We supply bare airframes to film crews who fly still and cinema cameras outdoors. We need an eight-arm octocopter frame with landing legs; the buyer adds motors, propellers, controllers and battery.

1. Carry a 5 kg camera load under the hub, plus a 1.7 kg battery. Each motor with propeller and controller weighs 0.21 kg.
2. Take 25 N of thrust per rotor at about 6,000 rpm. Propellers go up to 16 inches, with tips at least 30 mm apart.
3. At most 1,400 mm across without propellers and 450 mm high, to go into a van ready to fly.
4. Frame with legs: 1,650 g.
5. Leave the camera a clear space 500 mm across and 300 mm high under the hub.
6. Stand on rough ground sloping up to 15 degrees. Survive a 0.5 m/s touchdown, taken as 300 N on the most heavily loaded foot, with nothing broken.
7. Accept motors with M3 screws on a 16 x 19, 19 x 25 or 25 x 25 mm cross or a 27 mm triangle. Bases reach 50 mm, and bells 57 mm from 4.5 mm above the mounting face. Leads carry 3.5 mm bullet plugs and must run protected to the hub.
8. Accept a power board with M3 holes on a 30.5 mm square, and two payload rails 84 mm apart, whose hangers each take two M3 screws 14 mm apart.
9. Work outdoors in damp and dust, and hold no water.
10. Let the pilot read the heading from a distance.
11. Let a crew reset or replace knocked parts in the field with hand tools.
12. We plan 1,500 a year, at a middle price. We are a small machining and moulding shop. We have no budget for metal press tools and cannot cut composite sheet; whatever isn't a stock item is made here. Assembly should need no jigs.

## Design

**Room for eight propellers**

The propellers set the size. A 16 inch propeller is 406 mm across, and with 30 mm between tips the rotors must stand at least 436 mm apart. Eight of them then need a circle of about 570 mm radius. I take 580 mm, which spaces them 444 mm apart and leaves 37 mm between tips.

Folding arms would pack smaller, but each needs a pivot and a latch, eight times over, and each joint is a place for play. The fixed frame comes to 1,250 mm across the motor mounts and already fits the van, so the arms don't fold.

The arms are roll-wrapped carbon tubes, 25 mm outside, 23 mm inside and 500 mm long, a stock size that we needn't cut. Aluminium tube of the same section would weigh 102 g instead of 59 g, or 340 g more over eight arms. At full thrust the moment at the outer root clamp is 25 N x 472 mm = 11.8 N m, which puts 27 MPa in the tube. Taking 60 GPa for the laminate, the tip rises under 3 mm. With 0.27 kg at its end the arm's own frequency is near 30 Hz, well below the rotor's 100 Hz, so the rotor only passes through it on run-up.

**Gripping the arms**

A single thick hub plate would be simple, but two 2 mm plates 30 mm apart can be nearly 200 times as stiff in bending as one 4 mm plate of the same metal, as far as the clamps and posts tie them together. The gap is the tube plus 2.5 mm above and below.

Carbon sheet would suit these plates best, but we can't cut it. I use 7075-T6, milled from sheet and anodised. To win back some mass, I mill 1 mm pockets into the underside of both plates, between and inboard of the clamps. They remove about 25 cm³, nearly 70 g. Clamps, posts and nuts still seat on the full thickness.

Each tube lies in two pairs of clamp halves, at radii of 64 and 108 mm. Full thrust presses the inner pair with 11.8 N m / 44 mm = 268 N. Two M3 screws a pair, at 0.7 N m, give about 1,150 N each. The halves stop 2 mm apart, so that force goes into the tube. A pin through the tube would locate it without friction, but would pierce a 1 mm wall where bending is highest.

One moulded half in glass-filled nylon serves the hub and the legs, 44 to a frame. At 66,000 a year the mould is easily justified. Nylon creeps, so the screws need retightening after the first flights and at each service.

The tubes butt against a milled ring on the lower plate, which sets the motor circle without a jig. Its top catches the tube's bottom wall and covers only 0.5 mm of the bore, so leads pass over it. A notch under each bore, cut 0.5 mm below the bore's floor, lets water out.

**A motor face that can be levelled**

The mount is a tray and a cap, moulded in PBT with 30 % glass, which takes up little water. They close round 43 mm of tube. An open bracket would be lighter, but would leave the leads in the weather. Here they drop through slanted slots beside the motor, cross the tray and run inside the tube to the hub. The tray has vents, and a drain under the collar.

Four collar screws at 0.3 N m give 500 N each. With friction of 0.2 on both halves at 12.5 mm radius that makes 10 N m. Some force goes into the joint, so I count on 9 when new, against the 1.5 N m that I allow in flight. If heat and creep take two thirds of it, 3 N m remains. Slackened, the mount turns on the tube until its face is level.

The motor sits on a 2 mm 7075 plate that carries all four hole patterns. Every screw head lies outside the 57 mm bell, the closest by 0.4 mm.

**Standing clear of the camera**

Legs under the hub would take the camera's room, so I clamp them to the arms: one on the nose arm at 302 mm, and two on the rear diagonals at 316 mm. The clear space between them is 550 mm across, though the nose leg still stands in a forward view. Three feet always touch rough ground; a fourth leg would rock and add over 120 g. The feet splay 124 mm outboard of the leg heads. The nearest tipping line is then 166 mm from the hub axis, and with the centre of mass as high as the tubes, 380 mm, the frame tips at about 23 degrees.

Each leg is two milled 7075 trusses that lean together from 30 mm apart at the tube to 8.4 mm at the foot, tied by four turned spacers. Sideways buckling settles their thickness. At 2.5 mm I estimate that a leg buckles at 650 N. A plate's own bending stiffness goes with the cube of thickness, so 2 mm could bring the 650 N down to about 330 N, hardly above the 300 N load. The lean would tilt the screw heads, so every seat is spot faced square to its screw. An EPDM heel is trapped between the tips.

The leg screws take 0.6 N m, or 1,000 N. Four of them hold 20 N m about the tube, against 23 N m at the arm's root. A sideways knock of about 53 N at the foot should therefore swing the leg before it turns the arm, as long as friction and preload are alike in both; the margin is only 15 %.

**Building and mending it**

The hub goes together upside down. Its 36 screws stand in the upper plate and locate the clamp halves, posts, ring and lower plate. The tubes are pushed against the ring before the nuts are tightened. Legs and mounts are built aside, slid on from the tube ends and set with a level. To change an arm, a crew unplugs the motor leads, slackens its four hub screws and pulls it out. Two hex keys, a 5.5 mm spanner, a torque driver and a level do all of this.

**Against the brief**

1. Payload: met for the camera, not yet for the battery. Take-off mass is about 10.3 kg, or 101 N, against 200 N of thrust. Each of the four hangers carries 12 N. The battery has no fixing yet: on the same rails it would make that 16 N, but where it fits beside the camera has to be worked out.
2. Rotors: tip gap met, at 37 mm. Thrust puts under 30 MPa in the tubes and motor plates; the moulded mounts' strength is to be tested. All through screws have lock nuts and the spacer screws thread lock; how they hold at 6,000 rpm is to be tested.
3. Size: met by the bare frame, at 1,250 mm across and 401 mm high over the leg heads. To stay within 450 mm ready to fly, motors with propellers may stand up to 64 mm above their plates.
4. Mass: missed. Tubes 470 g, centre plates 320 g, the rest of the hub 255 g, mounts 490 g and legs 370 g make about 1,900 g. Carbon plates would save some 280 g, but we can't make them, and they meet the target only if the leg stays weigh under 30 g. Question to you: may they be bought in ready cut, or will 1,900 g plus the stays do?
5. Camera space: met, at 550 mm across and 357 mm high below the hub's screw ends.
6. Slope: met, at about 23 degrees, or 20 with the shorter splay. Touchdown: not met yet, and to be tested. The legs have margin against buckling, though a sideways drag of over about 53 N can swing one on its tube. A drifting landing could then tip the frame with propellers turning, so each leg needs stays to the neighbouring arms. A knocked leg then no longer swings free, so what the stays weigh and how hard landings and knocks load those arms has to be worked out. If the feet grip, I expect the arm roots to stay put. If the nose foot skids freely, its arm root sees up to 300 N x 318 mm = 95 N m, eight times the flight moment. That is 218 MPa in the tube. The clamps slip and the centre plates bend. At 82 N m I estimate 370 to 440 MPa in them, against a yield of 470, so the full 95 N m could leave them bent. The arm can also stay cocked by about 2.5 degrees until it is slackened and levelled. I accept the tilt over a heavier hub, but not bent plates: the feet must splay 44 mm instead of 124. A rear foot, which can take the 300 N on a slope, then loads its arm root with 300 N x 252 mm = 76 N m, or at most about 410 MPa in the plates, and the frame tips at about 20 degrees. But a rear leg turned level in its place then has its foot 360 mm out and 360 mm across, just where the next arm runs. How far the shorter legs may turn has to be worked out together with their stays.
7. Motors and leads: met. The motor plate has all four hole patterns, and the 3 mm screw heads on it stay 1.5 mm below the bell. The 3.5 mm plugs pass through 7 mm slots, and the leads run inside tray and tube.
8. Board and rails: met. The lower plate has M3 holes on a 30.5 mm square, and pairs 14 mm apart for rails 84 mm apart, with hangers 236 mm apart along the rails.
9. Weather: missed. The tubes' cut carbon ends touch the aluminium ring, which can corrode there in damp once its anodising is worn, so the ends must be sealed. Small blind pockets in the lower clamp halves can hold a little water. A hole through the crown would empty them, but the same half also sits on top of each tube, where that hole would let rain in. An outlet that suits both places has to be worked out. The tube bores would hold water behind the ring, which stands 0.5 mm above their floor, so the ring has a notch under each bore. The water then runs onto the lower plate, where on a 15 degree slope about 3 mm can stand inside the ring: the plate or the ring needs a drain there too. On a slope the bores can also hold water at their outer ends, behind the tray's shoulder, which stands 3.3 mm above their floor. Each tray needs a drain there, but the shoulder is drafted and stops the tube only at its lowest point, just where the water should leave. How to drain it and keep the stop has to be worked out. The rest is to be tested in rain and dust.
10. Heading: red mounts mark the fore-and-aft line, red bands the nose arm and yellow bands its neighbours. Distance to be tested.
11. Field repair: met as drawn. Every arm will carry a leg or a stay, so the stays must come off with the same hand tools.
12. No press tools, no cut composite and no assembly jig: met. Price: not costed. Whether our machines can mill 24,000 plates a year, 16 to a frame, has to be worked out too.

**Not yet in the model below**

- Leg stays and shorter splay: release waits for both.
- Drains for the clamp pockets, inside the ring and at the tubes' outer ends: release waits for these too.
- Sealed tube ends and a fixing for the battery: likewise.
- Plate material: release waits for the answer on mass.

design.py (build123d, millimetres) builds the pieces and their assembly, and ends with product, the parts list, where each made piece names the folder of its shop programs. Its other words: bodies: what moves as one, the first standing still; joins: how the copies of a body hold; joints: a tree, each at 0 in the pose drawn; order: each copy with the way it comes from, and how far; show: about six seconds of the product at work; carries: the load of its use; yearly: how many are made in a year; spec: the ratings, loads, sizes and flows of such a product; tools: tool points with their payload.

FILE: design.py
"""Eight-arm carbon airframe with three truss legs, sold bare: the buyer adds motors, controllers and battery."""
import functools
import math

from build123d import *


# ---- Layout
ARMS = 8
ARM_ANGLES = [k * 360 / ARMS for k in range(ARMS)]
BETWEEN_ARMS = 180 / ARMS
MOTOR_R = 580
AXIS_Z = 380                      # tube axes above the floor
RED_ARMS = [90, 270]
BLACK_ARMS = [a for a in ARM_ANGLES if a not in RED_ARMS]
LEGS = {"nose leg": (270, 302), "right leg": (45, 316), "left leg": (135, 316)}   # arm, radius of the leg's head
SHEET = 2
LEG_T = 2.5                       # a leg then buckles at over twice the landing load
ROUTED_R = 2                      # corners of routed outlines
M3_HOLE, M25_HOLE = 3.4, 2.9
DRAFT, LEAD_IN = 1.5, 0.4
PAYLOAD_KG, THRUST = 5, 25        # the rated load, and one rotor's rated pull in newtons
LANDING = 300                     # newtons on the nose foot in an undamped touchdown at 0.5 m/s
BATTERY_KG, ROTOR_KG = 1.7, 0.21  # the buyer's pack, and each of his motors with propeller and controller: 10 kg at take-off

# ---- Arm tube and heading bands
TUBE_D, TUBE_BORE, TUBE_L = 25, 23, 500   # a stock roll-wrapped carbon tube
TUBE_START = 40
BAND_L, BAND_T = 50, 0.1
ROOT_BAND_R = 119
YELLOW_ARMS, NOSE_ARM = [225, 315], 270

# ---- Clamp half: a strap round the tube between two screw posts
CLAMP_H, CLAMP_L, CLAMP_W = 15, 40, 8     # the height counts from the tube's axis
CLAMP_GAP = 1                     # each half stops this short of the axis, so the screws squeeze the tube
CLAMP_PITCH = 32
CLAMP_HOLE, PIN_DRAFT = 3.8, 0.6
STRAP_R, STRAP_W, CLAMP_DRAFT = 14.8, 14, 1
CORE_Y, CORE_L, CORE_W, CORE_TOP = 9.6, 5, 2.8, 12.2
KEY_L, KEY_H = 20, 1.4            # an arched rib over the crown, which shows in the plate's slot
KEY_SLOT = (CLAMP_W, KEY_L + 2)
CLAMP_RADII = (64, 108)

# ---- Centre plates
HUB_QUARTER = [(120, 26), (113, 33), (107, 54), (101, 68), (68, 101), (60, 111), (55, 125), (29, 125), (21, 118)]
HUB_CORNER_R, WINDOW_R = 3, 6
END_WINDOW = [(76, 7), (101, 17.5), (107, 11)]    # half of a window, along the line between two arms
SIDE_WINDOW = [(73, 6), (89, 15), (95, 9)]
END_WINDOWS = [a + k * BETWEEN_ARMS for a in (90, 270) for k in (-1, 1)]
SIDE_WINDOWS = [a + k * BETWEEN_ARMS for a in (0, 180) for k in (-1, 1)]
ARM_SLOT_R, UPPER_SLOT = 86, (20, 8)
LOWER_SLOT = (27, 18)
UPPER_OPENING = 60
LOWER_OPENING = 34
BOARD_HOLES = 30.5                # the 30.5 mm M3 square of distribution boards
HANGER_X, HANGER_Y, HANGER_PITCH = 42, 118, 14    # holes for payload rail hangers
POCKET_DEPTH, POCKET_R = 1, 4     # aluminium is heavier than carbon, so the undersides are pocketed
POCKET_LAND, POCKET_RIB, POCKET_W = 7, 7, 36      # full thickness each side of a clamp's middle and between arms; width under an arm
UPPER_POCKETS_FROM, LOWER_POCKETS_FROM = 33, 26   # radii

# ---- Centre ring and posts
RING_T, RING_INSIDE, RING_EAR_R, RING_EDGE = 4, 73, 4.5, 0.3
RING_NOTCH_W, RING_NOTCH_DEPTH = 4, 1             # drains a tube's bore, whose floor is 0.5 below the ring's top
POST_R = 43.5
POST_ANGLES = END_WINDOWS         # beside the fore and aft tubes
POST_D, POST_WAIST, POST_END, POST_TAPER, POST_BORE = 7, 5.8, 4, 1.5, 3.2
POST_L = 2 * CLAMP_H - RING_T
TURNED_EDGE = 0.3

# ---- Motor mount: x runs outward from the rotor axis, z from the tube's axis
WALL, INSIDE_R = 1.8, 1
OUTSIDE_R = 1.8
MOUNT_HALF = [(-49, 18), (-28, 25), (30, 25), (39.5, 21), (45, 12)]
TUBE_END = TUBE_START + TUBE_L - MOTOR_R
COLLAR_START, COLLAR_END, COLLAR_R, COLLAR_FLAT = -83, -33.5, 15, 6.2
COLLAR_CORNER, COLLAR_LEAN, COLLAR_BEVEL, COLLAR_BLEND = 5.5, 18, 1.2, 5
DECK_T = 4
DECK_WINDOW = [(-32.5, 13), (-24, 23), (19.5, 23), (19.5, 15), (28, 15)]
NOSE_START, NOSE_H, NOSE_FLANK, NOSE_SLOPE = 29, 9, 40, 62
TRAY_RIM, TRAY_DEPTH, TRAY_SLOPE = 2, 10, 40
TRAY_VENTS = [(-27, 10, 26), (0, 26, 24), (24, 16, 24)]    # x, length, width
DRAIN_X, DRAIN_L, DRAIN_W = -59, 18, 9            # under the collar
ACCESS_W = 6.5                    # lobes of the middle vent, which pass the 27 triangle's screws and their key
CHANNEL_W, CHANNEL_L = 16, 14     # leads pass from tray to tube
SLIT, SLIT_END, SLIT_RAMP = 0.6, -66, 46          # a wedge; overtightened, the bosses land on each other before they break
EAR_SCREW, COLLAR_SCREW, NOSE_SCREW = (-75, 18), (-43, 18.5), (24.5, 20)    # all heads lie outside the motor's bell
BOSS_D, BOSS_DEPTH, INNER_BOSS_D, EAR_FLARE = 9.6, 7.5, 8.6, 20
NUT_SEAT, NUT_POCKET = 4.5, 5.7
SPIGOT_D, SPIGOT_H, SPIGOT_TAPER, SPIGOT_PLAY = 6, 1.1, 10, 0.3

# ---- Motor plate: takes outrunners with stators to 50 mm (base 50, bell 57 from 4.5 up), on a 16 x 19, 19 x 25 or
# 25 x 25 cross or a 27 triangle of M3 screws; beside the base, each slanted slot passes three leads with 3.5 mm bullet plugs
SHAFT_RELIEF = 10
MOTOR_CROSS, MOTOR_SQUARE, MOTOR_TRIANGLE = (16, 19), 25, 27
TRIANGLE_R = MOTOR_TRIANGLE / math.sqrt(3)
PLATE_PLAY = 0.3
LEAD_SLOT_AT, LEAD_SLOT_L, LEAD_SLOT_W, LEAD_SLOT_ANGLE = (-23.5, 13), 19, 7, 40
NOSE_SLOT_X, NOSE_SLOT_L, NOSE_SLOT_W = 19, 19, 6

# ---- Leg: x runs outward from the middle of the head, heights from the tube's axis
LEG_CLAMP_PITCH = 40
LEG_TAPER = 0.03                  # each side plate leans in by this much a millimetre
LEG_LEAN = math.degrees(math.atan(LEG_TAPER))
HEAD_HALF, HEAD_TOP = 27, 21.5
LEG_INNER = [(-HEAD_HALF, HEAD_TOP), (-HEAD_HALF, -18), (-25, -80), (118, -373)]
LEG_OUTER = [(HEAD_HALF, HEAD_TOP), (28, -18), (26, -76), (131.5, -367)]
LEG_TIP_R, RAIL, RUNG = 6, 5, 7
HEAD_WINDOW = (23, 28)
THIGH_WINDOWS = [[(-22, -22), (-7.5, -22), (16, -76.5), (-20, -76.5)], [(-2.5, -22), (23, -22), (21, -77)]]
SHIN_TOP, SHIN_BOTTOM = -82, -344
CALF_Z, SHIN_Z = -135, -195
ANKLE_Z, FOOT_Z = -280, -360
CLAMP_SEAT, SPACER_SEAT = (7, 0.7), (5.4, 0.3)    # diameter and depth of spot faces, square to the level screws
SPACER_D = 5
SPACER_THREAD, SPACER_PITCH, SPACER_CORE, SPACER_TAP = 2.5, 0.45, 2.05, 5.5
FOOT_W, FOOT_T, FOOT_TOP, FOOT_SPLAY, FOOT_EDGE = 22, 13.5, 12, 23, 1.2

# ---- Fasteners: thread, length, head diameter, head height, key; thread, across flats, hexagon height, height
# Torques count over the nut's drag. Hub screws take 0.7 N m (1150 N) and leg screws 0.6 N m (1000 N), so that a knocked leg
# swings before its arm turns. Mount screws take 0.3 N m (500 N): the collar then holds 9 N m, against 1.5 N m in flight.
CLAMP_SCREW, MOUNT_SCREW, SPACER_SCREW = (3, 40, 5.5, 3, 2.5), (3, 16, 5.5, 3, 2.5), (2.5, 6, 4.7, 1.4, 1.5)
LOCK_NUT = (3, 5.5, 2.4, 4)

FOOTED = (Align.CENTER, Align.CENTER, Align.MIN)


def tan(degrees):
    return math.tan(math.radians(degrees))


def both_sides(half):
    """A closed outline, counter-clockwise, from its points on the +y side."""
    return [(x, -y) for x, y in half] + half[::-1]


def pair(x, y):
    return [(x, y), (x, -y)]


def polar(radius, degrees):
    return (radius * math.cos(math.radians(degrees)), radius * math.sin(math.radians(degrees)))


def rounded(points, radius):
    with BuildSketch(mode=Mode.PRIVATE) as s:
        Polygon(*points, align=None)
        fillet(s.vertices(), radius)
    face = s.sketch.face()
    return face if face.normal_at().Z > 0 else -face


def octagon(across_flats, radius):
    with BuildSketch(mode=Mode.PRIVATE) as s:
        RegularPolygon(across_flats / 2, ARMS, major_radius=False, rotation=BETWEEN_ARMS)
        fillet(s.vertices(), radius)
    return s.sketch.face()


# ======== Hub

def hub_sector_holes():
    """The screws of one arm's two clamps."""
    return [p for r in CLAMP_RADII for p in pair(r, CLAMP_PITCH / 2)]


def hub_sector_cutouts(slot):
    """One arm's key slots and lightening slot."""
    with BuildSketch(mode=Mode.PRIVATE) as s:
        with Locations(*[(r, 0) for r in CLAMP_RADII]):
            RectangleRounded(*KEY_SLOT, ROUTED_R)
        with Locations((ARM_SLOT_R, 0)):
            SlotOverall(*slot)
    return s.sketch


def hub_window(half):
    return rounded(both_sides(half), WINDOW_R)


def hub_sector_pockets(start):
    """One arm's two pockets, by their corners on the +y side: inboard of the clamps, and between them."""
    inner, outer = CLAMP_RADII
    rib = POCKET_RIB / 2 / math.cos(math.radians(BETWEEN_ARMS))
    return [[(r, r * tan(BETWEEN_ARMS) - rib) for r in (start, inner - POCKET_LAND)],
            [(r, POCKET_W / 2) for r in (inner + POCKET_LAND, outer - POCKET_LAND)]]


def hub_pocket(half):
    return rounded(both_sides(half), POCKET_R)


def hub_outline():
    half = HUB_QUARTER + [(-x, y) for x, y in HUB_QUARTER[::-1]]
    return rounded(half + [(-x, -y) for x, y in half], HUB_CORNER_R)


def lower_plate_holes():
    board = [p for x in (-BOARD_HOLES / 2, BOARD_HOLES / 2) for p in pair(x, BOARD_HOLES / 2)]
    return post_holes() + board + [p for x in (-HANGER_X, HANGER_X) for k in (-1, 1) for p in pair(x + k * HANGER_PITCH / 2, HANGER_Y)]


def centre_plate(opening, slot, pockets_from, more_holes):
    with BuildPart() as plate:
        with BuildSketch():
            add(hub_outline())
            for half, angles in ((END_WINDOW, END_WINDOWS), (SIDE_WINDOW, SIDE_WINDOWS)):
                for angle in angles:
                    add(hub_window(half), rotation=angle, mode=Mode.SUBTRACT)
            add(octagon(opening, HUB_CORNER_R), mode=Mode.SUBTRACT)
            cutouts = hub_sector_cutouts(slot)
            with PolarLocations(0, ARMS):
                add(cutouts, mode=Mode.SUBTRACT)
        extrude(amount=SHEET)
        pockets = [hub_pocket(half) for half in hub_sector_pockets(pockets_from)]
        with BuildSketch(), PolarLocations(0, ARMS):
            add(pockets)
        extrude(amount=POCKET_DEPTH, mode=Mode.SUBTRACT)
        with PolarLocations(0, ARMS), Locations(*hub_sector_holes()):
            Hole(M3_HOLE / 2)
        with Locations(*more_holes):
            Hole(M3_HOLE / 2)
    return plate.part


def make_upper_centre_plate():
    return centre_plate(UPPER_OPENING, UPPER_SLOT, UPPER_POCKETS_FROM, post_holes())


def make_lower_centre_plate():
    return centre_plate(LOWER_OPENING, LOWER_SLOT, LOWER_POCKETS_FROM, lower_plate_holes())


def post_holes():
    return [polar(POST_R, a) for a in POST_ANGLES]


def make_centre_ring():
    """The tubes butt against its eight flats, which sets the motor circle."""
    with BuildPart() as ring:
        with BuildSketch() as plan:
            RegularPolygon(TUBE_START, ARMS, major_radius=False, rotation=BETWEEN_ARMS)
            with Locations(*post_holes()):
                Circle(RING_EAR_R)
            fillet([v for v in plan.vertices() if math.hypot(v.X, v.Y) < POST_R + 1], ROUTED_R)
            add(octagon(RING_INSIDE, 2 * HUB_CORNER_R), mode=Mode.SUBTRACT)
        extrude(amount=RING_T)
        chamfer(ring.edges().group_by(Axis.Z)[-1], RING_EDGE)
        with BuildSketch(Plane.XY.offset(RING_T)), PolarLocations(TUBE_START, ARMS):
            Rectangle(3 * RING_T, RING_NOTCH_W)
        extrude(amount=-RING_NOTCH_DEPTH, mode=Mode.SUBTRACT)
        with Locations(*post_holes()):
            Hole(M3_HOLE / 2)
    return ring.part


def post_profile():
    """Radius and height along a post's outside."""
    r, waist, e = POST_D / 2, POST_WAIST / 2, TURNED_EDGE
    lower = [(r - e, 0), (r, e), (r, POST_END), (waist, POST_END + POST_TAPER)]
    return lower + [(x, POST_L - z) for x, z in lower[::-1]]


def make_centre_post():
    with BuildPart() as post:
        with BuildSketch(Plane.XZ):
            Polygon((POST_BORE / 2, 0), *post_profile(), (POST_BORE / 2, POST_L), align=None)
        revolve(axis=Axis.Z)
    return post.part


def clamp_seat():
    """The bore for the 25 mm tube, with a lead-in at each side."""
    r, land = TUBE_D / 2, STRAP_W / 2 - LEAD_IN - 0.2
    half = [(land, r), (land + 2 * LEAD_IN, r + 2 * LEAD_IN), (CLAMP_L, r + 2 * LEAD_IN), (CLAMP_L, 0)]
    with BuildPart(mode=Mode.PRIVATE) as seat:
        with BuildSketch():
            Polygon(*half[::-1], *[(-x, y) for x, y in half], align=None)
        revolve(axis=Axis.X)
    return seat.part


def clamp_cores():
    """The screw holes, and the pockets that core out the shoulders from the seat, where the stress is least."""
    with BuildPart(mode=Mode.PRIVATE) as cores:
        with BuildSketch(Plane.XY.offset(CLAMP_GAP)), Locations(*pair(0, CLAMP_PITCH / 2)):
            Circle(CLAMP_HOLE / 2)
        extrude(amount=CLAMP_H - CLAMP_GAP, taper=PIN_DRAFT)
        with BuildSketch(Plane.XY.offset(CLAMP_GAP)), Locations(*pair(0, CORE_Y)):
            SlotOverall(CORE_L, CORE_W, rotation=90)
        extrude(amount=CORE_TOP - CLAMP_GAP, taper=CLAMP_DRAFT)
        fillet([e for e in cores.edges() if abs(e.center().Z - CORE_TOP) < 0.01], INSIDE_R)
    return cores.part


def clamp_strap():
    with BuildPart(mode=Mode.PRIVATE) as strap:
        with BuildSketch(Plane.XY.offset(CLAMP_GAP)):
            Rectangle(STRAP_W, CLAMP_L)
        extrude(amount=CLAMP_H, taper=CLAMP_DRAFT)
        Cylinder(STRAP_R, CLAMP_L, rotation=(0, 90, 0), mode=Mode.INTERSECT)
    return strap.part


def make_clamp_half():
    """The tube runs along x. The posts bear on a plate; the key deepens the crown and locates the half in the plate's slot."""
    with BuildPart() as clamp:
        with BuildSketch(Plane.XY.offset(CLAMP_GAP)):
            SlotOverall(CLAMP_L, CLAMP_W, rotation=90)
        extrude(amount=CLAMP_H + KEY_H, taper=CLAMP_DRAFT)
        with BuildSketch(Plane.YZ):
            with BuildLine():
                crown = ThreePointArc((-KEY_L / 2, CLAMP_H), (0, CLAMP_H + KEY_H), (KEY_L / 2, CLAMP_H))
                Polyline(crown @ 1, (CLAMP_L, CLAMP_H), (CLAMP_L, 0), (-CLAMP_L, 0), (-CLAMP_L, CLAMP_H), crown @ 0)
            make_face()
        extrude(amount=CLAMP_W, both=True, mode=Mode.INTERSECT)
        add(clamp_strap())
        add(clamp_seat(), mode=Mode.SUBTRACT)
        add(clamp_cores(), mode=Mode.SUBTRACT)
    return clamp.part


# ======== Motor mount

def mount_screws():
    return [*pair(*EAR_SCREW), *pair(*COLLAR_SCREW), *pair(*NOSE_SCREW)]


def mount_plan(inset=0):
    with BuildSketch(mode=Mode.PRIVATE) as s:
        Polygon(*both_sides(MOUNT_HALF), align=None)
        if inset:
            offset(amount=-inset, kind=Kind.INTERSECTION)
    return s.sketch.face()


def ears():
    """The plan of the collar's two ears, which widen toward their root."""
    x, y = EAR_SCREW
    tip = y + BOSS_D / 2 / math.sin(math.radians(EAR_FLARE))
    root = (tip - TUBE_D / 2) * tan(EAR_FLARE)
    with BuildSketch(mode=Mode.PRIVATE) as s:
        Polygon((x, -tip), *pair(x + root, -TUBE_D / 2), (x, tip), *pair(x - root, TUBE_D / 2), align=None)
        fillet([v for v in s.vertices() if abs(v.Y) > y], BOSS_D / 2)
    return s.sketch.face()


def off_joint(body):
    """The edges of a shell's body that don't lie in the joint face."""
    return [e for e in body.edges() if abs(e.center().Z) > 0.01]


def bevelled(rim, height, slope, inset=0, facets=()):
    """The mount's plan, raised with draft to the rim and from there in blended facets to its height."""
    with BuildPart(mode=Mode.PRIVATE) as body:
        extrude(mount_plan(inset), amount=rim, taper=DRAFT)
        extrude(body.faces().sort_by(Axis.Z)[-1], amount=height - rim, taper=slope)
        for facet in facets:
            split(bisect_by=facet, keep=Keep.BOTTOM)
        fillet(off_joint(body), INSIDE_R if inset else OUTSIDE_R)
    return body.part


@functools.cache
def collar():
    """The upper half of the eight-sided collar, solid."""
    r, flat, lean = COLLAR_R, COLLAR_FLAT, tan(DRAFT)
    with BuildPart(mode=Mode.PRIVATE) as body:
        with BuildSketch(Plane.YZ.offset(COLLAR_START)) as section:
            Polygon((-r, 0), (r, 0), (r - flat * lean, flat), (flat, r), (-flat, r), (flat * lean - r, flat), align=None)
            fillet([v for v in section.vertices() if v.Y > 0], COLLAR_BLEND)
        extrude(amount=COLLAR_END - COLLAR_START)
        with BuildSketch(Plane.XZ):
            Polygon((COLLAR_START, 0), (0, 0), (0, r), (COLLAR_START + COLLAR_BEVEL + r * lean, r),
                    (COLLAR_START + (r - COLLAR_BEVEL) * lean, r - COLLAR_BEVEL), align=None)
        extrude(amount=2 * r, both=True, mode=Mode.INTERSECT)
        with BuildSketch():
            Polygon(*both_sides([(2 * COLLAR_START, 2 * r), (COLLAR_END - COLLAR_CORNER - r, 2 * r), (COLLAR_END, r - COLLAR_CORNER)]), align=None)
        extrude(amount=r + 1, taper=COLLAR_LEAN, mode=Mode.INTERSECT)
    return body.part


@functools.cache
def tube_seat(side):
    """The bore for the 25 mm tube, with a lead-in and the drafted shoulder that the tube stops on. side: 1 in the cap, -1 in the tray."""
    r, start, mouth = TUBE_D / 2, 2 * COLLAR_START, COLLAR_START + 2 * LEAD_IN
    with BuildPart(mode=Mode.PRIVATE) as seat:
        with BuildSketch():
            Polygon((start, 0), (0, 0), (0, r), (mouth, r), (mouth - 1, r + 1), (start, r + 1), align=None)
        revolve(axis=Axis.X)
        split(bisect_by=Plane((TUBE_END, 0, side * r), z_dir=(1, 0, side * tan(CLAMP_DRAFT))), keep=Keep.BOTTOM)
    return seat.part


def nose_facets(wall=0):
    """The three planes that slope up from the tip, or the same a wall's thickness further in."""
    rim = both_sides(MOUNT_HALF)[len(MOUNT_HALF) - 2:len(MOUNT_HALF) + 2]
    for a, b in zip(rim, rim[1:]):
        out = Vector(b[1] - a[1], a[0] - b[0]).normalized()
        normal = (out + Vector(0, 0, tan(NOSE_SLOPE))).normalized()
        yield Plane(Vector(*a, DECK_T) - out * DECK_T * tan(DRAFT) - normal * wall, z_dir=normal)


@functools.cache
def cap_room():
    """The hollows under the nose and in the collar's end, and the window under the motor."""
    with BuildPart(mode=Mode.PRIVATE) as room:
        add(bevelled(DECK_T - WALL * tan(NOSE_FLANK / 2), NOSE_H - WALL, NOSE_FLANK, WALL, nose_facets(WALL)))
        split(bisect_by=Plane((NOSE_START + WALL, 0, 0), z_dir=(1, 0, -tan(2 * DRAFT))))
        extrude(rounded(both_sides(DECK_WINDOW), WALL), amount=DECK_T, taper=2 * DRAFT)
        with BuildSketch():
            inner_end = COLLAR_END - WALL / math.cos(math.radians(COLLAR_LEAN))
            Polygon(*both_sides([(TUBE_END - 2 * WALL, TUBE_BORE / 2 - 1), (TUBE_END, TUBE_BORE / 2 - 1), (inner_end, TUBE_BORE / 2 - 1 + TUBE_END - inner_end)]), align=None)
        extrude(amount=CHANNEL_W / 2, taper=COLLAR_LEAN)
    return room.part


def spigot_sockets():
    with BuildPart(mode=Mode.PRIVATE) as sockets:
        with BuildSketch(), Locations(*pair(*NOSE_SCREW)):
            Circle((SPIGOT_D + SPIGOT_PLAY) / 2)
        extrude(amount=SPIGOT_H + SPIGOT_PLAY, taper=SPIGOT_TAPER)
    return sockets.part


def make_mount_cap():
    """Upper shell: half of the collar, the deck under the motor plate, and the nose."""
    with BuildPart() as cap:
        add(bevelled(DECK_T, NOSE_H, NOSE_FLANK, facets=nose_facets()))
        with BuildSketch(Plane.XZ):
            Polygon((COLLAR_START, DECK_T), (NOSE_START, DECK_T), (NOSE_START + NOSE_H * tan(2 * DRAFT), DECK_T + NOSE_H), (COLLAR_START, DECK_T + NOSE_H), align=None)
        extrude(amount=2 * COLLAR_R, both=True, mode=Mode.SUBTRACT)
        add(collar())
        extrude(ears(), amount=DECK_T + SHEET, taper=2 * DRAFT)
        with BuildSketch(), Locations((COLLAR_SCREW[0], 0)):
            SlotCenterToCenter(2 * COLLAR_SCREW[1], BOSS_D, rotation=90)
        extrude(amount=DECK_T, taper=2 * DRAFT)
        add(tube_seat(1), mode=Mode.SUBTRACT)
        add(cap_room(), mode=Mode.SUBTRACT)
        add(spigot_sockets(), mode=Mode.SUBTRACT)
        with Locations(*mount_screws()):
            Hole(M3_HOLE / 2)
    return cap.part


@functools.cache
def tray_room():
    """The room for the motor's plugs, which ends a wall short of the tube, less the nose bosses, with the channel to the tube and the vents in the floor."""
    floor = TRAY_DEPTH - WALL
    with BuildPart(mode=Mode.PRIVATE) as room:
        add(mirror(bevelled(TRAY_RIM - WALL * tan(TRAY_SLOPE / 2), floor, TRAY_SLOPE, WALL), Plane.XY, mode=Mode.PRIVATE))
        split(bisect_by=Plane((TUBE_END + WALL, 0, 0), z_dir=(1, 0, tan(2 * DRAFT))))
        with BuildSketch(Plane.XY.offset(-floor)), Locations(*pair(NOSE_SCREW[0], NOSE_SCREW[1] + BOSS_D / 2)):
            SlotCenterToCenter(BOSS_D, INNER_BOSS_D + 2 * floor * tan(DRAFT), rotation=90)
        extrude(amount=floor, taper=DRAFT, mode=Mode.SUBTRACT)
        with BuildSketch(), Locations((TUBE_END + CHANNEL_L / 2 - WALL, 0)):
            Rectangle(CHANNEL_L, CHANNEL_W)
        extrude(amount=-floor, taper=2 * DRAFT)
        with BuildSketch(Plane.XY.offset(-floor)):
            for x, length, width in TRAY_VENTS:
                with Locations((x, 0)):
                    RectangleRounded(length, width, 2 * WALL)
            with PolarLocations(TRIANGLE_R / 2, 3, 60):
                SlotCenterToCenter(TRIANGLE_R, ACCESS_W + 2 * WALL * tan(2 * DRAFT))
        extrude(amount=-WALL, taper=2 * DRAFT)
    return room.part


def slit_profile(start, top):
    """Seen from the side: the tray's joint face drops along the collar, so that the screws draw it shut on the tube."""
    return [(start, -SLIT), (SLIT_END, -SLIT), (SLIT_END + SLIT_RAMP, 0), (SLIT_END + SLIT_RAMP, top), (start, top)]


def make_mount_tray():
    """Lower shell: half of the collar and a vented boat, with six nut traps."""
    with BuildPart() as tray:
        add(mirror([bevelled(TRAY_RIM, TRAY_DEPTH, TRAY_SLOPE), collar()], Plane.XY, mode=Mode.PRIVATE))
        with BuildSketch():
            add(ears())
            for x, y in (COLLAR_SCREW, NOSE_SCREW):
                with Locations((x, 0)):
                    SlotCenterToCenter(2 * y, BOSS_D, rotation=90)
        extrude(amount=-BOSS_DEPTH, taper=CLAMP_DRAFT)
        add(tube_seat(-1), mode=Mode.SUBTRACT)
        add(tray_room(), mode=Mode.SUBTRACT)
        with BuildSketch(Plane.XY.offset(-COLLAR_R)), Locations((DRAIN_X, 0)):
            RectangleRounded(DRAIN_L, DRAIN_W, 2 * WALL)
        extrude(amount=COLLAR_R / 2, taper=2 * DRAFT, mode=Mode.SUBTRACT)
        with BuildSketch(Plane.XZ):
            Polygon(*slit_profile(2 * COLLAR_START, WALL), align=None)
        extrude(amount=2 * COLLAR_R, both=True, mode=Mode.SUBTRACT)
        with BuildSketch(), Locations(*pair(*NOSE_SCREW)):
            Circle(SPIGOT_D / 2)
        extrude(amount=SPIGOT_H, taper=SPIGOT_TAPER)
        with BuildSketch(Plane.XY.offset(-COLLAR_R)), Locations(*mount_screws()):
            RegularPolygon(NUT_POCKET / 2 + (COLLAR_R - NUT_SEAT) * tan(CLAMP_DRAFT), 6, major_radius=False)
        extrude(amount=COLLAR_R - NUT_SEAT, taper=CLAMP_DRAFT, mode=Mode.SUBTRACT)
        with Locations(*mount_screws()):
            Hole(M3_HOLE / 2)
    return tray.part


def motor_holes():
    circles = ((MOTOR_CROSS[0] / 2, (0, 180)), (MOTOR_CROSS[1] / 2, (90, 270)), (TRIANGLE_R, (60, 180, 300)))
    return [polar(r, a) for r, angles in circles for a in angles]


def make_motor_plate():
    """Its two horns reach round the collar to the screws that also close the clamp."""
    (x, y), (shoulder, half) = COLLAR_SCREW, MOUNT_HALF[1]
    horn, notch, end = MOUNT_HALF[0][0], COLLAR_R + PLATE_PLAY, NOSE_START - PLATE_PLAY
    back = COLLAR_END - DECK_T * tan(COLLAR_LEAN) + PLATE_PLAY
    edge = [(back, COLLAR_R - COLLAR_CORNER - PLATE_PLAY), (back - COLLAR_CORNER - 2 * PLATE_PLAY, notch), (horn, notch),
            (horn, y + 1), (x - 2, y + BOSS_D / 2), (shoulder, half), (end, half)]
    with BuildPart() as plate:
        with BuildSketch():
            add(rounded(both_sides(edge), ROUTED_R))
            for side in (1, -1):
                with Locations((LEAD_SLOT_AT[0], side * LEAD_SLOT_AT[1])):
                    SlotOverall(LEAD_SLOT_L, LEAD_SLOT_W, rotation=side * LEAD_SLOT_ANGLE, mode=Mode.SUBTRACT)
            with Locations((NOSE_SLOT_X, 0)):
                SlotOverall(NOSE_SLOT_L, NOSE_SLOT_W, rotation=90, mode=Mode.SUBTRACT)
            with PolarLocations((MOTOR_SQUARE + MOTOR_CROSS[1]) / 4, 4, 45):
                SlotCenterToCenter((MOTOR_SQUARE - MOTOR_CROSS[1]) / 2, M3_HOLE, mode=Mode.SUBTRACT)
        extrude(amount=SHEET)
        Hole(SHAFT_RELIEF / 2)
        with Locations(*motor_holes(), *pair(*COLLAR_SCREW), *pair(*NOSE_SCREW)):
            Hole(M3_HOLE / 2)
    return plate.part


# ======== Leg

def shin_edges(z):
    """Inner and outer edge of the leg below its knee."""
    return [x0 + (x1 - x0) * (z - z0) / (z1 - z0) for (x0, z0), (x1, z1) in (LEG_INNER[-2:], LEG_OUTER[-2:])]


def shin_middle(z):
    return (round(sum(shin_edges(z)) / 2), z)


SPACERS = {"Calf": CALF_Z, "Shin": SHIN_Z, "Ankle": ANKLE_Z, "Foot": FOOT_Z}
SPACER_SPOTS = [shin_middle(z) for z in SPACERS.values()]
RUNGS = (CALF_Z, SHIN_Z, ANKLE_Z)
SHIN_BAYS = list(zip((SHIN_TOP, *(z - RUNG / 2 for z in RUNGS)), (*(z + RUNG / 2 for z in RUNGS), SHIN_BOTTOM)))
LEG_CLAMP_X = (-LEG_CLAMP_PITCH / 2, LEG_CLAMP_PITCH / 2)
LEG_SCREW_SPOTS = [(x, k * CLAMP_PITCH / 2 - CLAMP_H / 2 * LEG_TAPER) for x in LEG_CLAMP_X for k in (1, -1)]


def on_plate(x, z):
    """Where a level screw at height z passes through a leaning side plate."""
    return (x, z / math.cos(math.radians(LEG_LEAN)) + (CLAMP_H + LEG_T / 2) * LEG_TAPER)


def outer_seat(z, seat):
    """How far the seat of a head or nut stands from the leg's middle at height z."""
    return (CLAMP_H + LEG_T) / math.cos(math.radians(LEG_LEAN)) + z * LEG_TAPER - seat[1]


def spacer_length(z):
    return round(2 * (CLAMP_H + z * LEG_TAPER + SPACER_SEAT[1]), 1)


def facing(side, x, y, z):
    """In a leg, with its z axis pointing out to that side."""
    return Pos(x, side * y, z) * Rot(-side * 90, 0, 0)


# A side plate in its leg, on the -y side; its top face is the outer one.
PLATE_PLACE = Rot(LEG_LEAN, 0, 0) * Pos(0, -CLAMP_H, 0) * Rot(90, 0, 0)


def leg_seats():
    """Diameter and place, on the plate, of the spot faces under heads and nuts, and of those that take the spacers' ends."""
    outer = [(seat[0], facing(-1, x, outer_seat(z, seat), z)) for seat, spots in ((CLAMP_SEAT, LEG_SCREW_SPOTS), (SPACER_SEAT, SPACER_SPOTS)) for x, z in spots]
    inner = [(SPACER_SEAT[0], facing(1, x, -spacer_length(z) / 2, z)) for x, z in SPACER_SPOTS]
    return [[(d, PLATE_PLACE.inverse() * at) for d, at in seats] for seats in (outer, inner)]


def leg_outline():
    with BuildSketch(mode=Mode.PRIVATE) as s:
        Polygon(*LEG_INNER, *LEG_OUTER[::-1], align=None)
        corners = s.vertices().sort_by(Axis.Y)
        fillet(corners[:2], LEG_TIP_R)
        fillet([v for v in s.vertices() if v.Y > SHIN_Z], 2 * ROUTED_R)
    return s.sketch.face()


def make_leg_plate():
    with BuildPart() as plate:
        with BuildSketch():
            add(leg_outline())
            RectangleRounded(*HEAD_WINDOW, 2 * ROUTED_R, mode=Mode.SUBTRACT)
            with Locations(*[(x, 0) for x in LEG_CLAMP_X]):
                RectangleRounded(*KEY_SLOT, ROUTED_R, mode=Mode.SUBTRACT)
            for window in THIGH_WINDOWS:
                add(rounded(window, ROUTED_R), mode=Mode.SUBTRACT)
            for top, bottom in SHIN_BAYS:
                (a, b), (c, d) = shin_edges(top), shin_edges(bottom)
                add(rounded([(a + RAIL, top), (c + RAIL, bottom), (d - RAIL, bottom), (b - RAIL, top)], ROUTED_R), mode=Mode.SUBTRACT)
        extrude(amount=LEG_T)
        with Locations(*[on_plate(*p) for p in LEG_SCREW_SPOTS]):
            Hole(M3_HOLE / 2)
        with Locations(*[on_plate(*p) for p in SPACER_SPOTS]):
            Hole(M25_HOLE / 2)
        for seats in leg_seats():
            for d, at in seats:
                with Locations(at):
                    Cylinder(d / 2, LEG_T, align=FOOTED, mode=Mode.SUBTRACT)
    return plate.part


def make_mirrored_leg_plate():
    with BuildPart() as plate:
        add(mirror(make_leg_plate(), Plane.YZ, mode=Mode.PRIVATE))
    return plate.part


def tapped_depth(length):
    """Short spacers are tapped through."""
    return length / 2 if length < 2 * SPACER_TAP + 2 else SPACER_TAP


def spacer(length):
    with BuildPart() as rod:
        Cylinder(SPACER_D / 2, length, align=FOOTED)
        chamfer(rod.edges().filter_by(GeomType.CIRCLE), TURNED_EDGE)
        Hole(SPACER_CORE / 2)
        with Locations(Plane.XY.offset(length), Plane(origin=(0, 0, 0), z_dir=(0, 0, -1))):
            CounterSinkHole(SPACER_THREAD / 2, M25_HOLE / 2, tapped_depth(length), counter_sink_angle=90)
    return rod.part


def make_calf_spacer():
    return spacer(spacer_length(CALF_Z))


def make_shin_spacer():
    return spacer(spacer_length(SHIN_Z))


def make_ankle_spacer():
    return spacer(spacer_length(ANKLE_Z))


def make_foot_spacer():
    return spacer(spacer_length(FOOT_Z))


FOOT_PLACE = Pos(SPACER_SPOTS[-1][0], 0, FOOT_Z) * Rot(90, 0, 0)


def make_foot():
    """A rubber heel round the foot spacer; each side plate's tip stands in a recess of its own shape."""
    below = (AXIS_Z + FOOT_Z - FOOT_W / 2) / math.cos(math.radians(FOOT_SPLAY))
    with BuildPart() as foot:
        with BuildSketch(Plane.XY.rotated((0, 0, FOOT_SPLAY))), Locations((0, -below)):
            Circle(FOOT_W / 2)
            Rectangle(FOOT_W, below + FOOT_TOP, align=(Align.CENTER, Align.MIN))
        extrude(amount=FOOT_T / 2, both=True)
        fillet(foot.edges().filter_by(Plane.XY), FOOT_EDGE)
        recess = extrude(FOOT_PLACE.inverse() * PLATE_PLACE * leg_outline(), amount=2 * LEG_T, mode=Mode.PRIVATE)
        add([recess, mirror(recess, Plane.XY, mode=Mode.PRIVATE)], mode=Mode.SUBTRACT)
        Hole(SPACER_D / 2)
    return foot.part


# ======== Bought parts

def sleeve(outside, bore, length):
    with BuildPart() as tube:
        with BuildSketch(Plane.YZ):
            Circle(outside / 2)
            Circle(bore / 2, mode=Mode.SUBTRACT)
        extrude(amount=length)
    return tube.part


def make_arm_tube():
    return sleeve(TUBE_D, TUBE_BORE, TUBE_L)


def make_heading_band():
    return sleeve(TUBE_D + 2 * BAND_T, TUBE_D, BAND_L)


def socket_screw(d, length, head_d, head_h, key, button=False):
    with BuildPart() as screw:
        with BuildSketch(Plane.XZ):
            with BuildLine():
                rim = head_h * (0.15 if button else 0.9)
                top = (key * 0.65 if button else head_d * 0.45, head_h)
                Polyline(top, (0, head_h), (0, -length), (0.38 * d, -length), (d / 2, 0.12 * d - length), (d / 2, 0), (head_d / 2, 0), (head_d / 2, rim))
                if button:
                    RadiusArc((head_d / 2, rim), top, -head_d / 2)
                else:
                    Line((head_d / 2, rim), top)
            make_face()
        revolve(axis=Axis.Z)
        with BuildSketch(Plane.XY.offset(head_h)):
            RegularPolygon(key / 2, 6, major_radius=False)
        extrude(amount=-0.55 * head_h, mode=Mode.SUBTRACT)
    return screw.part


def lock_nut(d, across_flats, hexagon, height):
    with BuildPart() as nut:
        with BuildSketch():
            RegularPolygon(across_flats / 2, 6, major_radius=False)
        extrude(amount=hexagon)
        with Locations((0, 0, hexagon)):
            Cone(0.47 * across_flats, 0.4 * across_flats, height - hexagon, align=FOOTED)
        Hole(d / 2)
    return nut.part


def make_clamp_screw():
    return socket_screw(*CLAMP_SCREW)


def make_mount_screw():
    return socket_screw(*MOUNT_SCREW)


def make_spacer_screw():
    return socket_screw(*SPACER_SCREW, button=True)


def make_clamp_nut():
    return lock_nut(*LOCK_NUT)


def make_mount_nut():
    return lock_nut(*LOCK_NUT)


# ======== Places

def on_arm(angle, radius=0):
    return Pos(0, 0, AXIS_Z) * Rot(0, 0, angle) * Pos(radius, 0, 0)


def spacer_place(z):
    return facing(1, shin_middle(z)[0], -spacer_length(z) / 2, z)


OVER = Rot(180, 0, 0)
HUB_FACE = CLAMP_H + SHEET
MOUNT_ARMS = BLACK_ARMS + RED_ARMS
mounts = {a: on_arm(a, MOTOR_R) for a in MOUNT_ARMS}
legs = [on_arm(*at) for at in LEGS.values()]
hub_screws = [on_arm(a) * Pos(x, y, 0) for a in ARM_ANGLES for x, y in hub_sector_holes()] + [on_arm(a, POST_R) for a in POST_ANGLES]
root_clamps = [on_arm(a, r) for a in ARM_ANGLES for r in CLAMP_RADII]
BAND_R = MOTOR_R + COLLAR_START - BAND_L
OUTERMOST_LEG = MOTOR_R + COLLAR_START - max(LEG_OUTER[1][0], (LEG_CLAMP_PITCH + STRAP_W) / 2)

if __name__ == "__main__":
    upper_plate, lower_plate, ring, post = make_upper_centre_plate(), make_lower_centre_plate(), make_centre_ring(), make_centre_post()
    tube, band, clamp = make_arm_tube(), make_heading_band(), make_clamp_half()
    tray, cap, motor_plate = make_mount_tray(), make_mount_cap(), make_motor_plate()
    leg_plate, mirrored_plate, foot = make_leg_plate(), make_mirrored_leg_plate(), make_foot()
    calf, shin, ankle, foot_spacer = make_calf_spacer(), make_shin_spacer(), make_ankle_spacer(), make_foot_spacer()
    clamp_screw, clamp_nut, mount_screw, mount_nut = make_clamp_screw(), make_clamp_nut(), make_mount_screw(), make_mount_nut()
    spacer_screw = make_spacer_screw()
    assembly = Compound(children=[
        Location((0, 0, AXIS_Z - HUB_FACE)) * lower_plate,  # Lower centre plate-1
        Location((0, 0, AXIS_Z + CLAMP_H)) * upper_plate,  # Upper centre plate-1
        Location((0, 0, AXIS_Z - CLAMP_H)) * ring,  # Centre ring-1
        *[on_arm(a, POST_R) * Pos(0, 0, RING_T - CLAMP_H) * post for a in POST_ANGLES],  # Centre post
        *[on_arm(a, TUBE_START) * tube for a in ARM_ANGLES],  # Arm tube
        *[at * OVER * clamp for at in root_clamps],  # Clamp half
        *[at * clamp for at in root_clamps],  # Clamp half
        *[at * Pos(0, 0, HUB_FACE) * clamp_screw for at in hub_screws],  # Clamp screw
        *[at * Pos(0, 0, -HUB_FACE) * OVER * clamp_nut for at in hub_screws],  # Clamp nut
        *[mounts[a] * tray for a in BLACK_ARMS],  # Black mount tray
        *[mounts[a] * tray for a in RED_ARMS],  # Red mount tray
        *[mounts[a] * cap for a in BLACK_ARMS],  # Black mount cap
        *[mounts[a] * cap for a in RED_ARMS],  # Red mount cap
        *[at * Pos(0, 0, DECK_T) * motor_plate for at in mounts.values()],  # Motor plate
        *[at * Pos(x, y, DECK_T + SHEET) * mount_screw for at in mounts.values() for x, y in mount_screws()],  # Mount screw
        *[at * Pos(x, y, -NUT_SEAT) * OVER * mount_nut for at in mounts.values() for x, y in mount_screws()],  # Mount nut
        *[at * PLATE_PLACE * leg_plate for at in legs],  # Leg plate
        *[at * Rot(0, 0, 180) * PLATE_PLACE * mirrored_plate for at in legs],  # Mirrored leg plate
        *[at * Pos(x, 0, 0) * Rot(-side * (90 + LEG_LEAN), 0, 0) * clamp for at in legs for side in (-1, 1) for x in LEG_CLAMP_X],  # Clamp half
        *[at * facing(-1, x, outer_seat(z, CLAMP_SEAT), z) * clamp_screw for at in legs for x, z in LEG_SCREW_SPOTS],  # Clamp screw
        *[at * facing(1, x, outer_seat(z, CLAMP_SEAT), z) * clamp_nut for at in legs for x, z in LEG_SCREW_SPOTS],  # Clamp nut
        *[at * spacer_place(CALF_Z) * calf for at in legs],  # Calf spacer
        *[at * spacer_place(SHIN_Z) * shin for at in legs],  # Shin spacer
        *[at * spacer_place(ANKLE_Z) * ankle for at in legs],  # Ankle spacer
        *[at * spacer_place(FOOT_Z) * foot_spacer for at in legs],  # Foot spacer
        *[at * facing(side, x, outer_seat(z, SPACER_SEAT), z) * spacer_screw for at in legs for side in (-1, 1) for x, z in SPACER_SPOTS],  # Spacer screw, thread lock
        *[at * FOOT_PLACE * foot for at in legs],  # Foot
        *[on_arm(a, BAND_R) * band for a in YELLOW_ARMS],  # Yellow heading band
        *[on_arm(NOSE_ARM, r) * band for r in (ROOT_BAND_R, BAND_R)],  # Red heading band
    ])


# ======== Product

def copies(piece, count, block=0, after=0):
    """Names of the block-th run of count copies, after the first few."""
    return [f"{piece}-{after + block * count + k + 1}" for k in range(count)]


def way(angle, z=0):
    return [round(math.cos(math.radians(angle)), 6), round(math.sin(math.radians(angle)), 6), z]


def tube_of(angle):
    return f"Arm tube-{ARM_ANGLES.index(angle) + 1}"


def shell(kind, angle):
    colour, arms = ("Red", RED_ARMS) if angle in RED_ARMS else ("Black", BLACK_ARMS)
    return f"{colour} mount {kind}-{arms.index(angle) + 1}"


UP, DOWN = [0, 0, 1], [0, 0, -1]
ROOTS, HUB_SCREWS = len(root_clamps), len(hub_screws)
bodies, joints = {"frame": []}, []
joins = [[name, tube_of(a), "glue"] for name, a in zip(copies("Yellow heading band", 2) + copies("Red heading band", 2), YELLOW_ARMS + 2 * [NOSE_ARM])]
# The hub is built upside down: the screws stand in the upper plate, heads on the bench, and locate every piece that follows.
# The tubes are pushed in against the ring before the nuts are tightened.
order = [
    {"put": ["Upper centre plate-1"]},
    {"put": copies("Clamp screw", HUB_SCREWS), "from": UP, "travel": 50},
    {"put": copies("Clamp half", ROOTS, 1) + copies("Centre post", len(POST_ANGLES)), "from": DOWN, "travel": 50},
    {"put": copies("Arm tube", ARMS), "from": DOWN, "travel": 40},
    {"put": ["Centre ring-1"], "from": DOWN, "travel": 20},
    {"put": copies("Clamp half", ROOTS), "from": DOWN, "travel": 40},
    {"put": ["Lower centre plate-1"], "from": DOWN, "travel": 20},
    {"put": copies("Clamp nut", HUB_SCREWS), "from": DOWN, "travel": 15},
]

for k, (name, (angle, radius)) in enumerate(LEGS.items()):
    plates = [f"Leg plate-{k + 1}", f"Mirrored leg plate-{k + 1}"]
    halves = copies("Clamp half", 4, k, 2 * ROOTS)
    spacers = [f"{kind} spacer-{k + 1}" for kind in SPACERS]
    small = copies("Spacer screw, thread lock", 2 * len(SPACERS), k)
    screws, nuts = copies("Clamp screw", 4, k, HUB_SCREWS), copies("Clamp nut", 4, k, HUB_SCREWS)
    hub_edge = HUB_QUARTER[-1][1] if angle == NOSE_ARM else round(sum(HUB_QUARTER[3]) / math.sqrt(2), 1)
    bodies[name] = plates + halves + spacers + small + screws + nuts + [f"Foot-{k + 1}"]
    joints.append({"name": name, "type": "turn-slide", "range": {"slide": [hub_edge + HEAD_HALF - radius, OUTERMOST_LEG - radius]}, "on": "frame", "moves": name, "at": list(legs[k].position), "axis": way(angle),
                   "holds_by": [halves[0], tube_of(angle)], "lifted": True})
    near, far = way(angle - 90), way(angle + 90)
    order += [
        {"group": name, "steps": [
            {"put": plates[:1]},
            {"put": spacers, "from": far, "travel": 30},
            {"put": small[:len(SPACERS)] + screws, "from": near, "travel": 50},
            {"put": [f"Foot-{k + 1}"] + halves[:2], "from": far, "travel": 50},
            {"put": halves[2:], "from": far, "travel": 30},
            {"put": plates[1:], "from": far, "travel": 20},
            {"put": small[len(SPACERS):], "from": far, "travel": 15},
            {"put": nuts, "from": far, "travel": 15}]},
        {"put": ["@" + name], "from": way(angle), "travel": MOTOR_R - radius}]

for k, angle in enumerate(MOUNT_ARMS):
    name = f"motor mount {ARM_ANGLES.index(angle) + 1}"
    tray_copy, cap_copy, plate_copy = shell("tray", angle), shell("cap", angle), f"Motor plate-{k + 1}"
    screws, nuts = copies("Mount screw", 6, k), copies("Mount nut", 6, k)
    bodies[name] = [tray_copy, cap_copy, plate_copy, *screws, *nuts]
    joints.append({"name": name, "type": "turn-slide", "range": {"slide": [0, TUBE_END - COLLAR_START]}, "comes_out": True, "on": "frame", "moves": name, "at": list(on_arm(angle, MOTOR_R + EAR_SCREW[0]).position),
                   "axis": way(angle), "holds_by": [cap_copy, tube_of(angle)]})
    order += [
        {"group": name, "steps": [
            {"put": [tray_copy]},
            {"put": [cap_copy], "from": UP, "travel": 20},
            {"put": [plate_copy], "from": UP, "travel": 20},
            {"put": screws, "from": UP, "travel": 30},
            {"put": nuts, "from": DOWN, "travel": 20}]},
        {"put": ["@" + name], "from": way(angle), "travel": 60}]
order.append({"put": copies("Yellow heading band", 2) + copies("Red heading band", 2), "in_place": "wound"})

CANT, NARROW_STANCE, WIDE_STANCE, PACKED = 30, -70, 120, (90, -90, 90)
PLATE = {"material": "aluminium 7075-T6", "finish": "#262828 anodised aluminium"}
BLACK_SHELL, RED_SHELL = ({"material": "PBT-GF30", "finish": f"{colour} plastic"} for colour in ("#1f2120", "#e2402f"))
ORANGE = {"material": "aluminium 6061-T6", "finish": "#e8861c anodised aluminium"}
SCREW_FINISH = "#3c3c3c zinc flake steel"
BAND = {"material": "PVC", "grams": 0.5, "flexible": True}


def spacer_entry(folder, z):
    length = spacer_length(z)
    deep = tapped_depth(length)
    return {"folder": folder, "material": "aluminium 6061-T6", "finish": "#1e1e1e anodised aluminium",
            "threads": [{"male": False, "d": SPACER_THREAD, "pitch": SPACER_PITCH, "from": [0, 0, a], "to": [0, 0, b]} for a, b in ((0, deep), (length, length - deep))]}


product = {
    "name": "Octocopter airframe, 1160 mm, carbon",
    "yearly": 1500,
    "pieces": {
        "Lower centre plate": {"folder": "lower_centre_plate", **PLATE},
        "Upper centre plate": {"folder": "upper_centre_plate", **PLATE},
        "Centre ring": {"folder": "centre_ring", **ORANGE},
        "Centre post": {"folder": "centre_post", **ORANGE},
        "Clamp half": {"folder": "clamp_half", "material": "PA6-GF30", "finish": "black plastic"},
        "Black mount tray": {"folder": "mount_tray", **BLACK_SHELL},
        "Red mount tray": {"folder": "mount_tray", **RED_SHELL},
        "Black mount cap": {"folder": "mount_cap", **BLACK_SHELL},
        "Red mount cap": {"folder": "mount_cap", **RED_SHELL},
        "Motor plate": {"folder": "motor_plate", **PLATE},
        "Leg plate": {"folder": "leg_plate", **PLATE},
        "Mirrored leg plate": {"folder": "mirrored_leg_plate", **PLATE},
        "Calf spacer": spacer_entry("calf_spacer", CALF_Z),
        "Shin spacer": spacer_entry("shin_spacer", SHIN_Z),
        "Ankle spacer": spacer_entry("ankle_spacer", ANKLE_Z),
        "Foot spacer": spacer_entry("foot_spacer", FOOT_Z),
        "Foot": {"folder": "foot", "material": "rubber EPDM", "finish": "black rubber"},
        "Arm tube": {"bought": "carbon fibre tube, roll-wrapped, 25 x 23 x 500", "material": "carbon fibre", "finish": "#2b2d2c plastic", "grams": 59},
        "Yellow heading band": {"bought": "self-adhesive vinyl tape 50 mm, yellow", "finish": "#f2e21e plastic", **BAND},
        "Red heading band": {"bought": "self-adhesive vinyl tape 50 mm, red", "finish": "#e83a24 plastic", **BAND},
        "Clamp screw": {"bought": "ISO4762 M3x40", "finish": SCREW_FINISH},
        "Clamp nut": {"bought": "ISO10511 M3"},
        "Mount screw": {"bought": "ISO4762 M3x16", "finish": SCREW_FINISH},
        "Mount nut": {"bought": "ISO10511 M3"},
        "Spacer screw, thread lock": {"bought": "ISO7380 M2.5x6", "finish": SCREW_FINISH},
    },
    "bodies": bodies,
    "joins": joins,
    "joints": joints,
    "order": order,
    "tools": [{"on": "Lower centre plate-1", "at": [0, 0, AXIS_Z - HUB_FACE], "payload_kg": PAYLOAD_KG}],     # it hangs on the buyer's rails from the four hanger tabs
    "carries": [{"on": ["Lower centre plate-1"], "newtons": round(9.81 * (PAYLOAD_KG + BATTERY_KG))},
                {"on": copies("Motor plate", ARMS), "newtons": round(9.81 * ROTOR_KG * ARMS)}],
    "show": [
        {"move": {f"motor mount {k + 1}.turn": CANT * (-1) ** k for k in range(ARMS)}, "seconds": 0.8},
        {"move": {f"motor mount {k + 1}.turn": 0 for k in range(ARMS)}, "seconds": 0.7},
        {"move": {f"{name}.slide": NARROW_STANCE for name in LEGS}, "seconds": 0.7},
        {"move": {f"{name}.slide": WIDE_STANCE for name in LEGS}, "seconds": 1.1},
        {"move": {f"{name}.turn": turn for name, turn in zip(LEGS, PACKED)}, "seconds": 1.2},
        {"move": {f"{name}.turn": 0 for name in LEGS}, "seconds": 1.2},
        {"move": {f"{name}.slide": 0 for name in LEGS}, "seconds": 0.8},
    ],
    "spec": {"size": [1250, 1250, 400], "grams": 1650, "use": "outdoor", "rpm": 6000,
             "mates": [["Motor plate-1", f"PCD {MOTOR_SQUARE}"], ["Lower centre plate-1", f"holes {BOARD_HOLES}"]],
             "loads": [{"on": "Motor plate-1", "newtons": THRUST, "way": UP, "at": [MOTOR_R, 0, AXIS_Z + DECK_T + SHEET]},
                       {"on": "Foot-1", "newtons": LANDING, "way": UP, "at": list((legs[0] * FOOT_PLACE).position)}]},
}
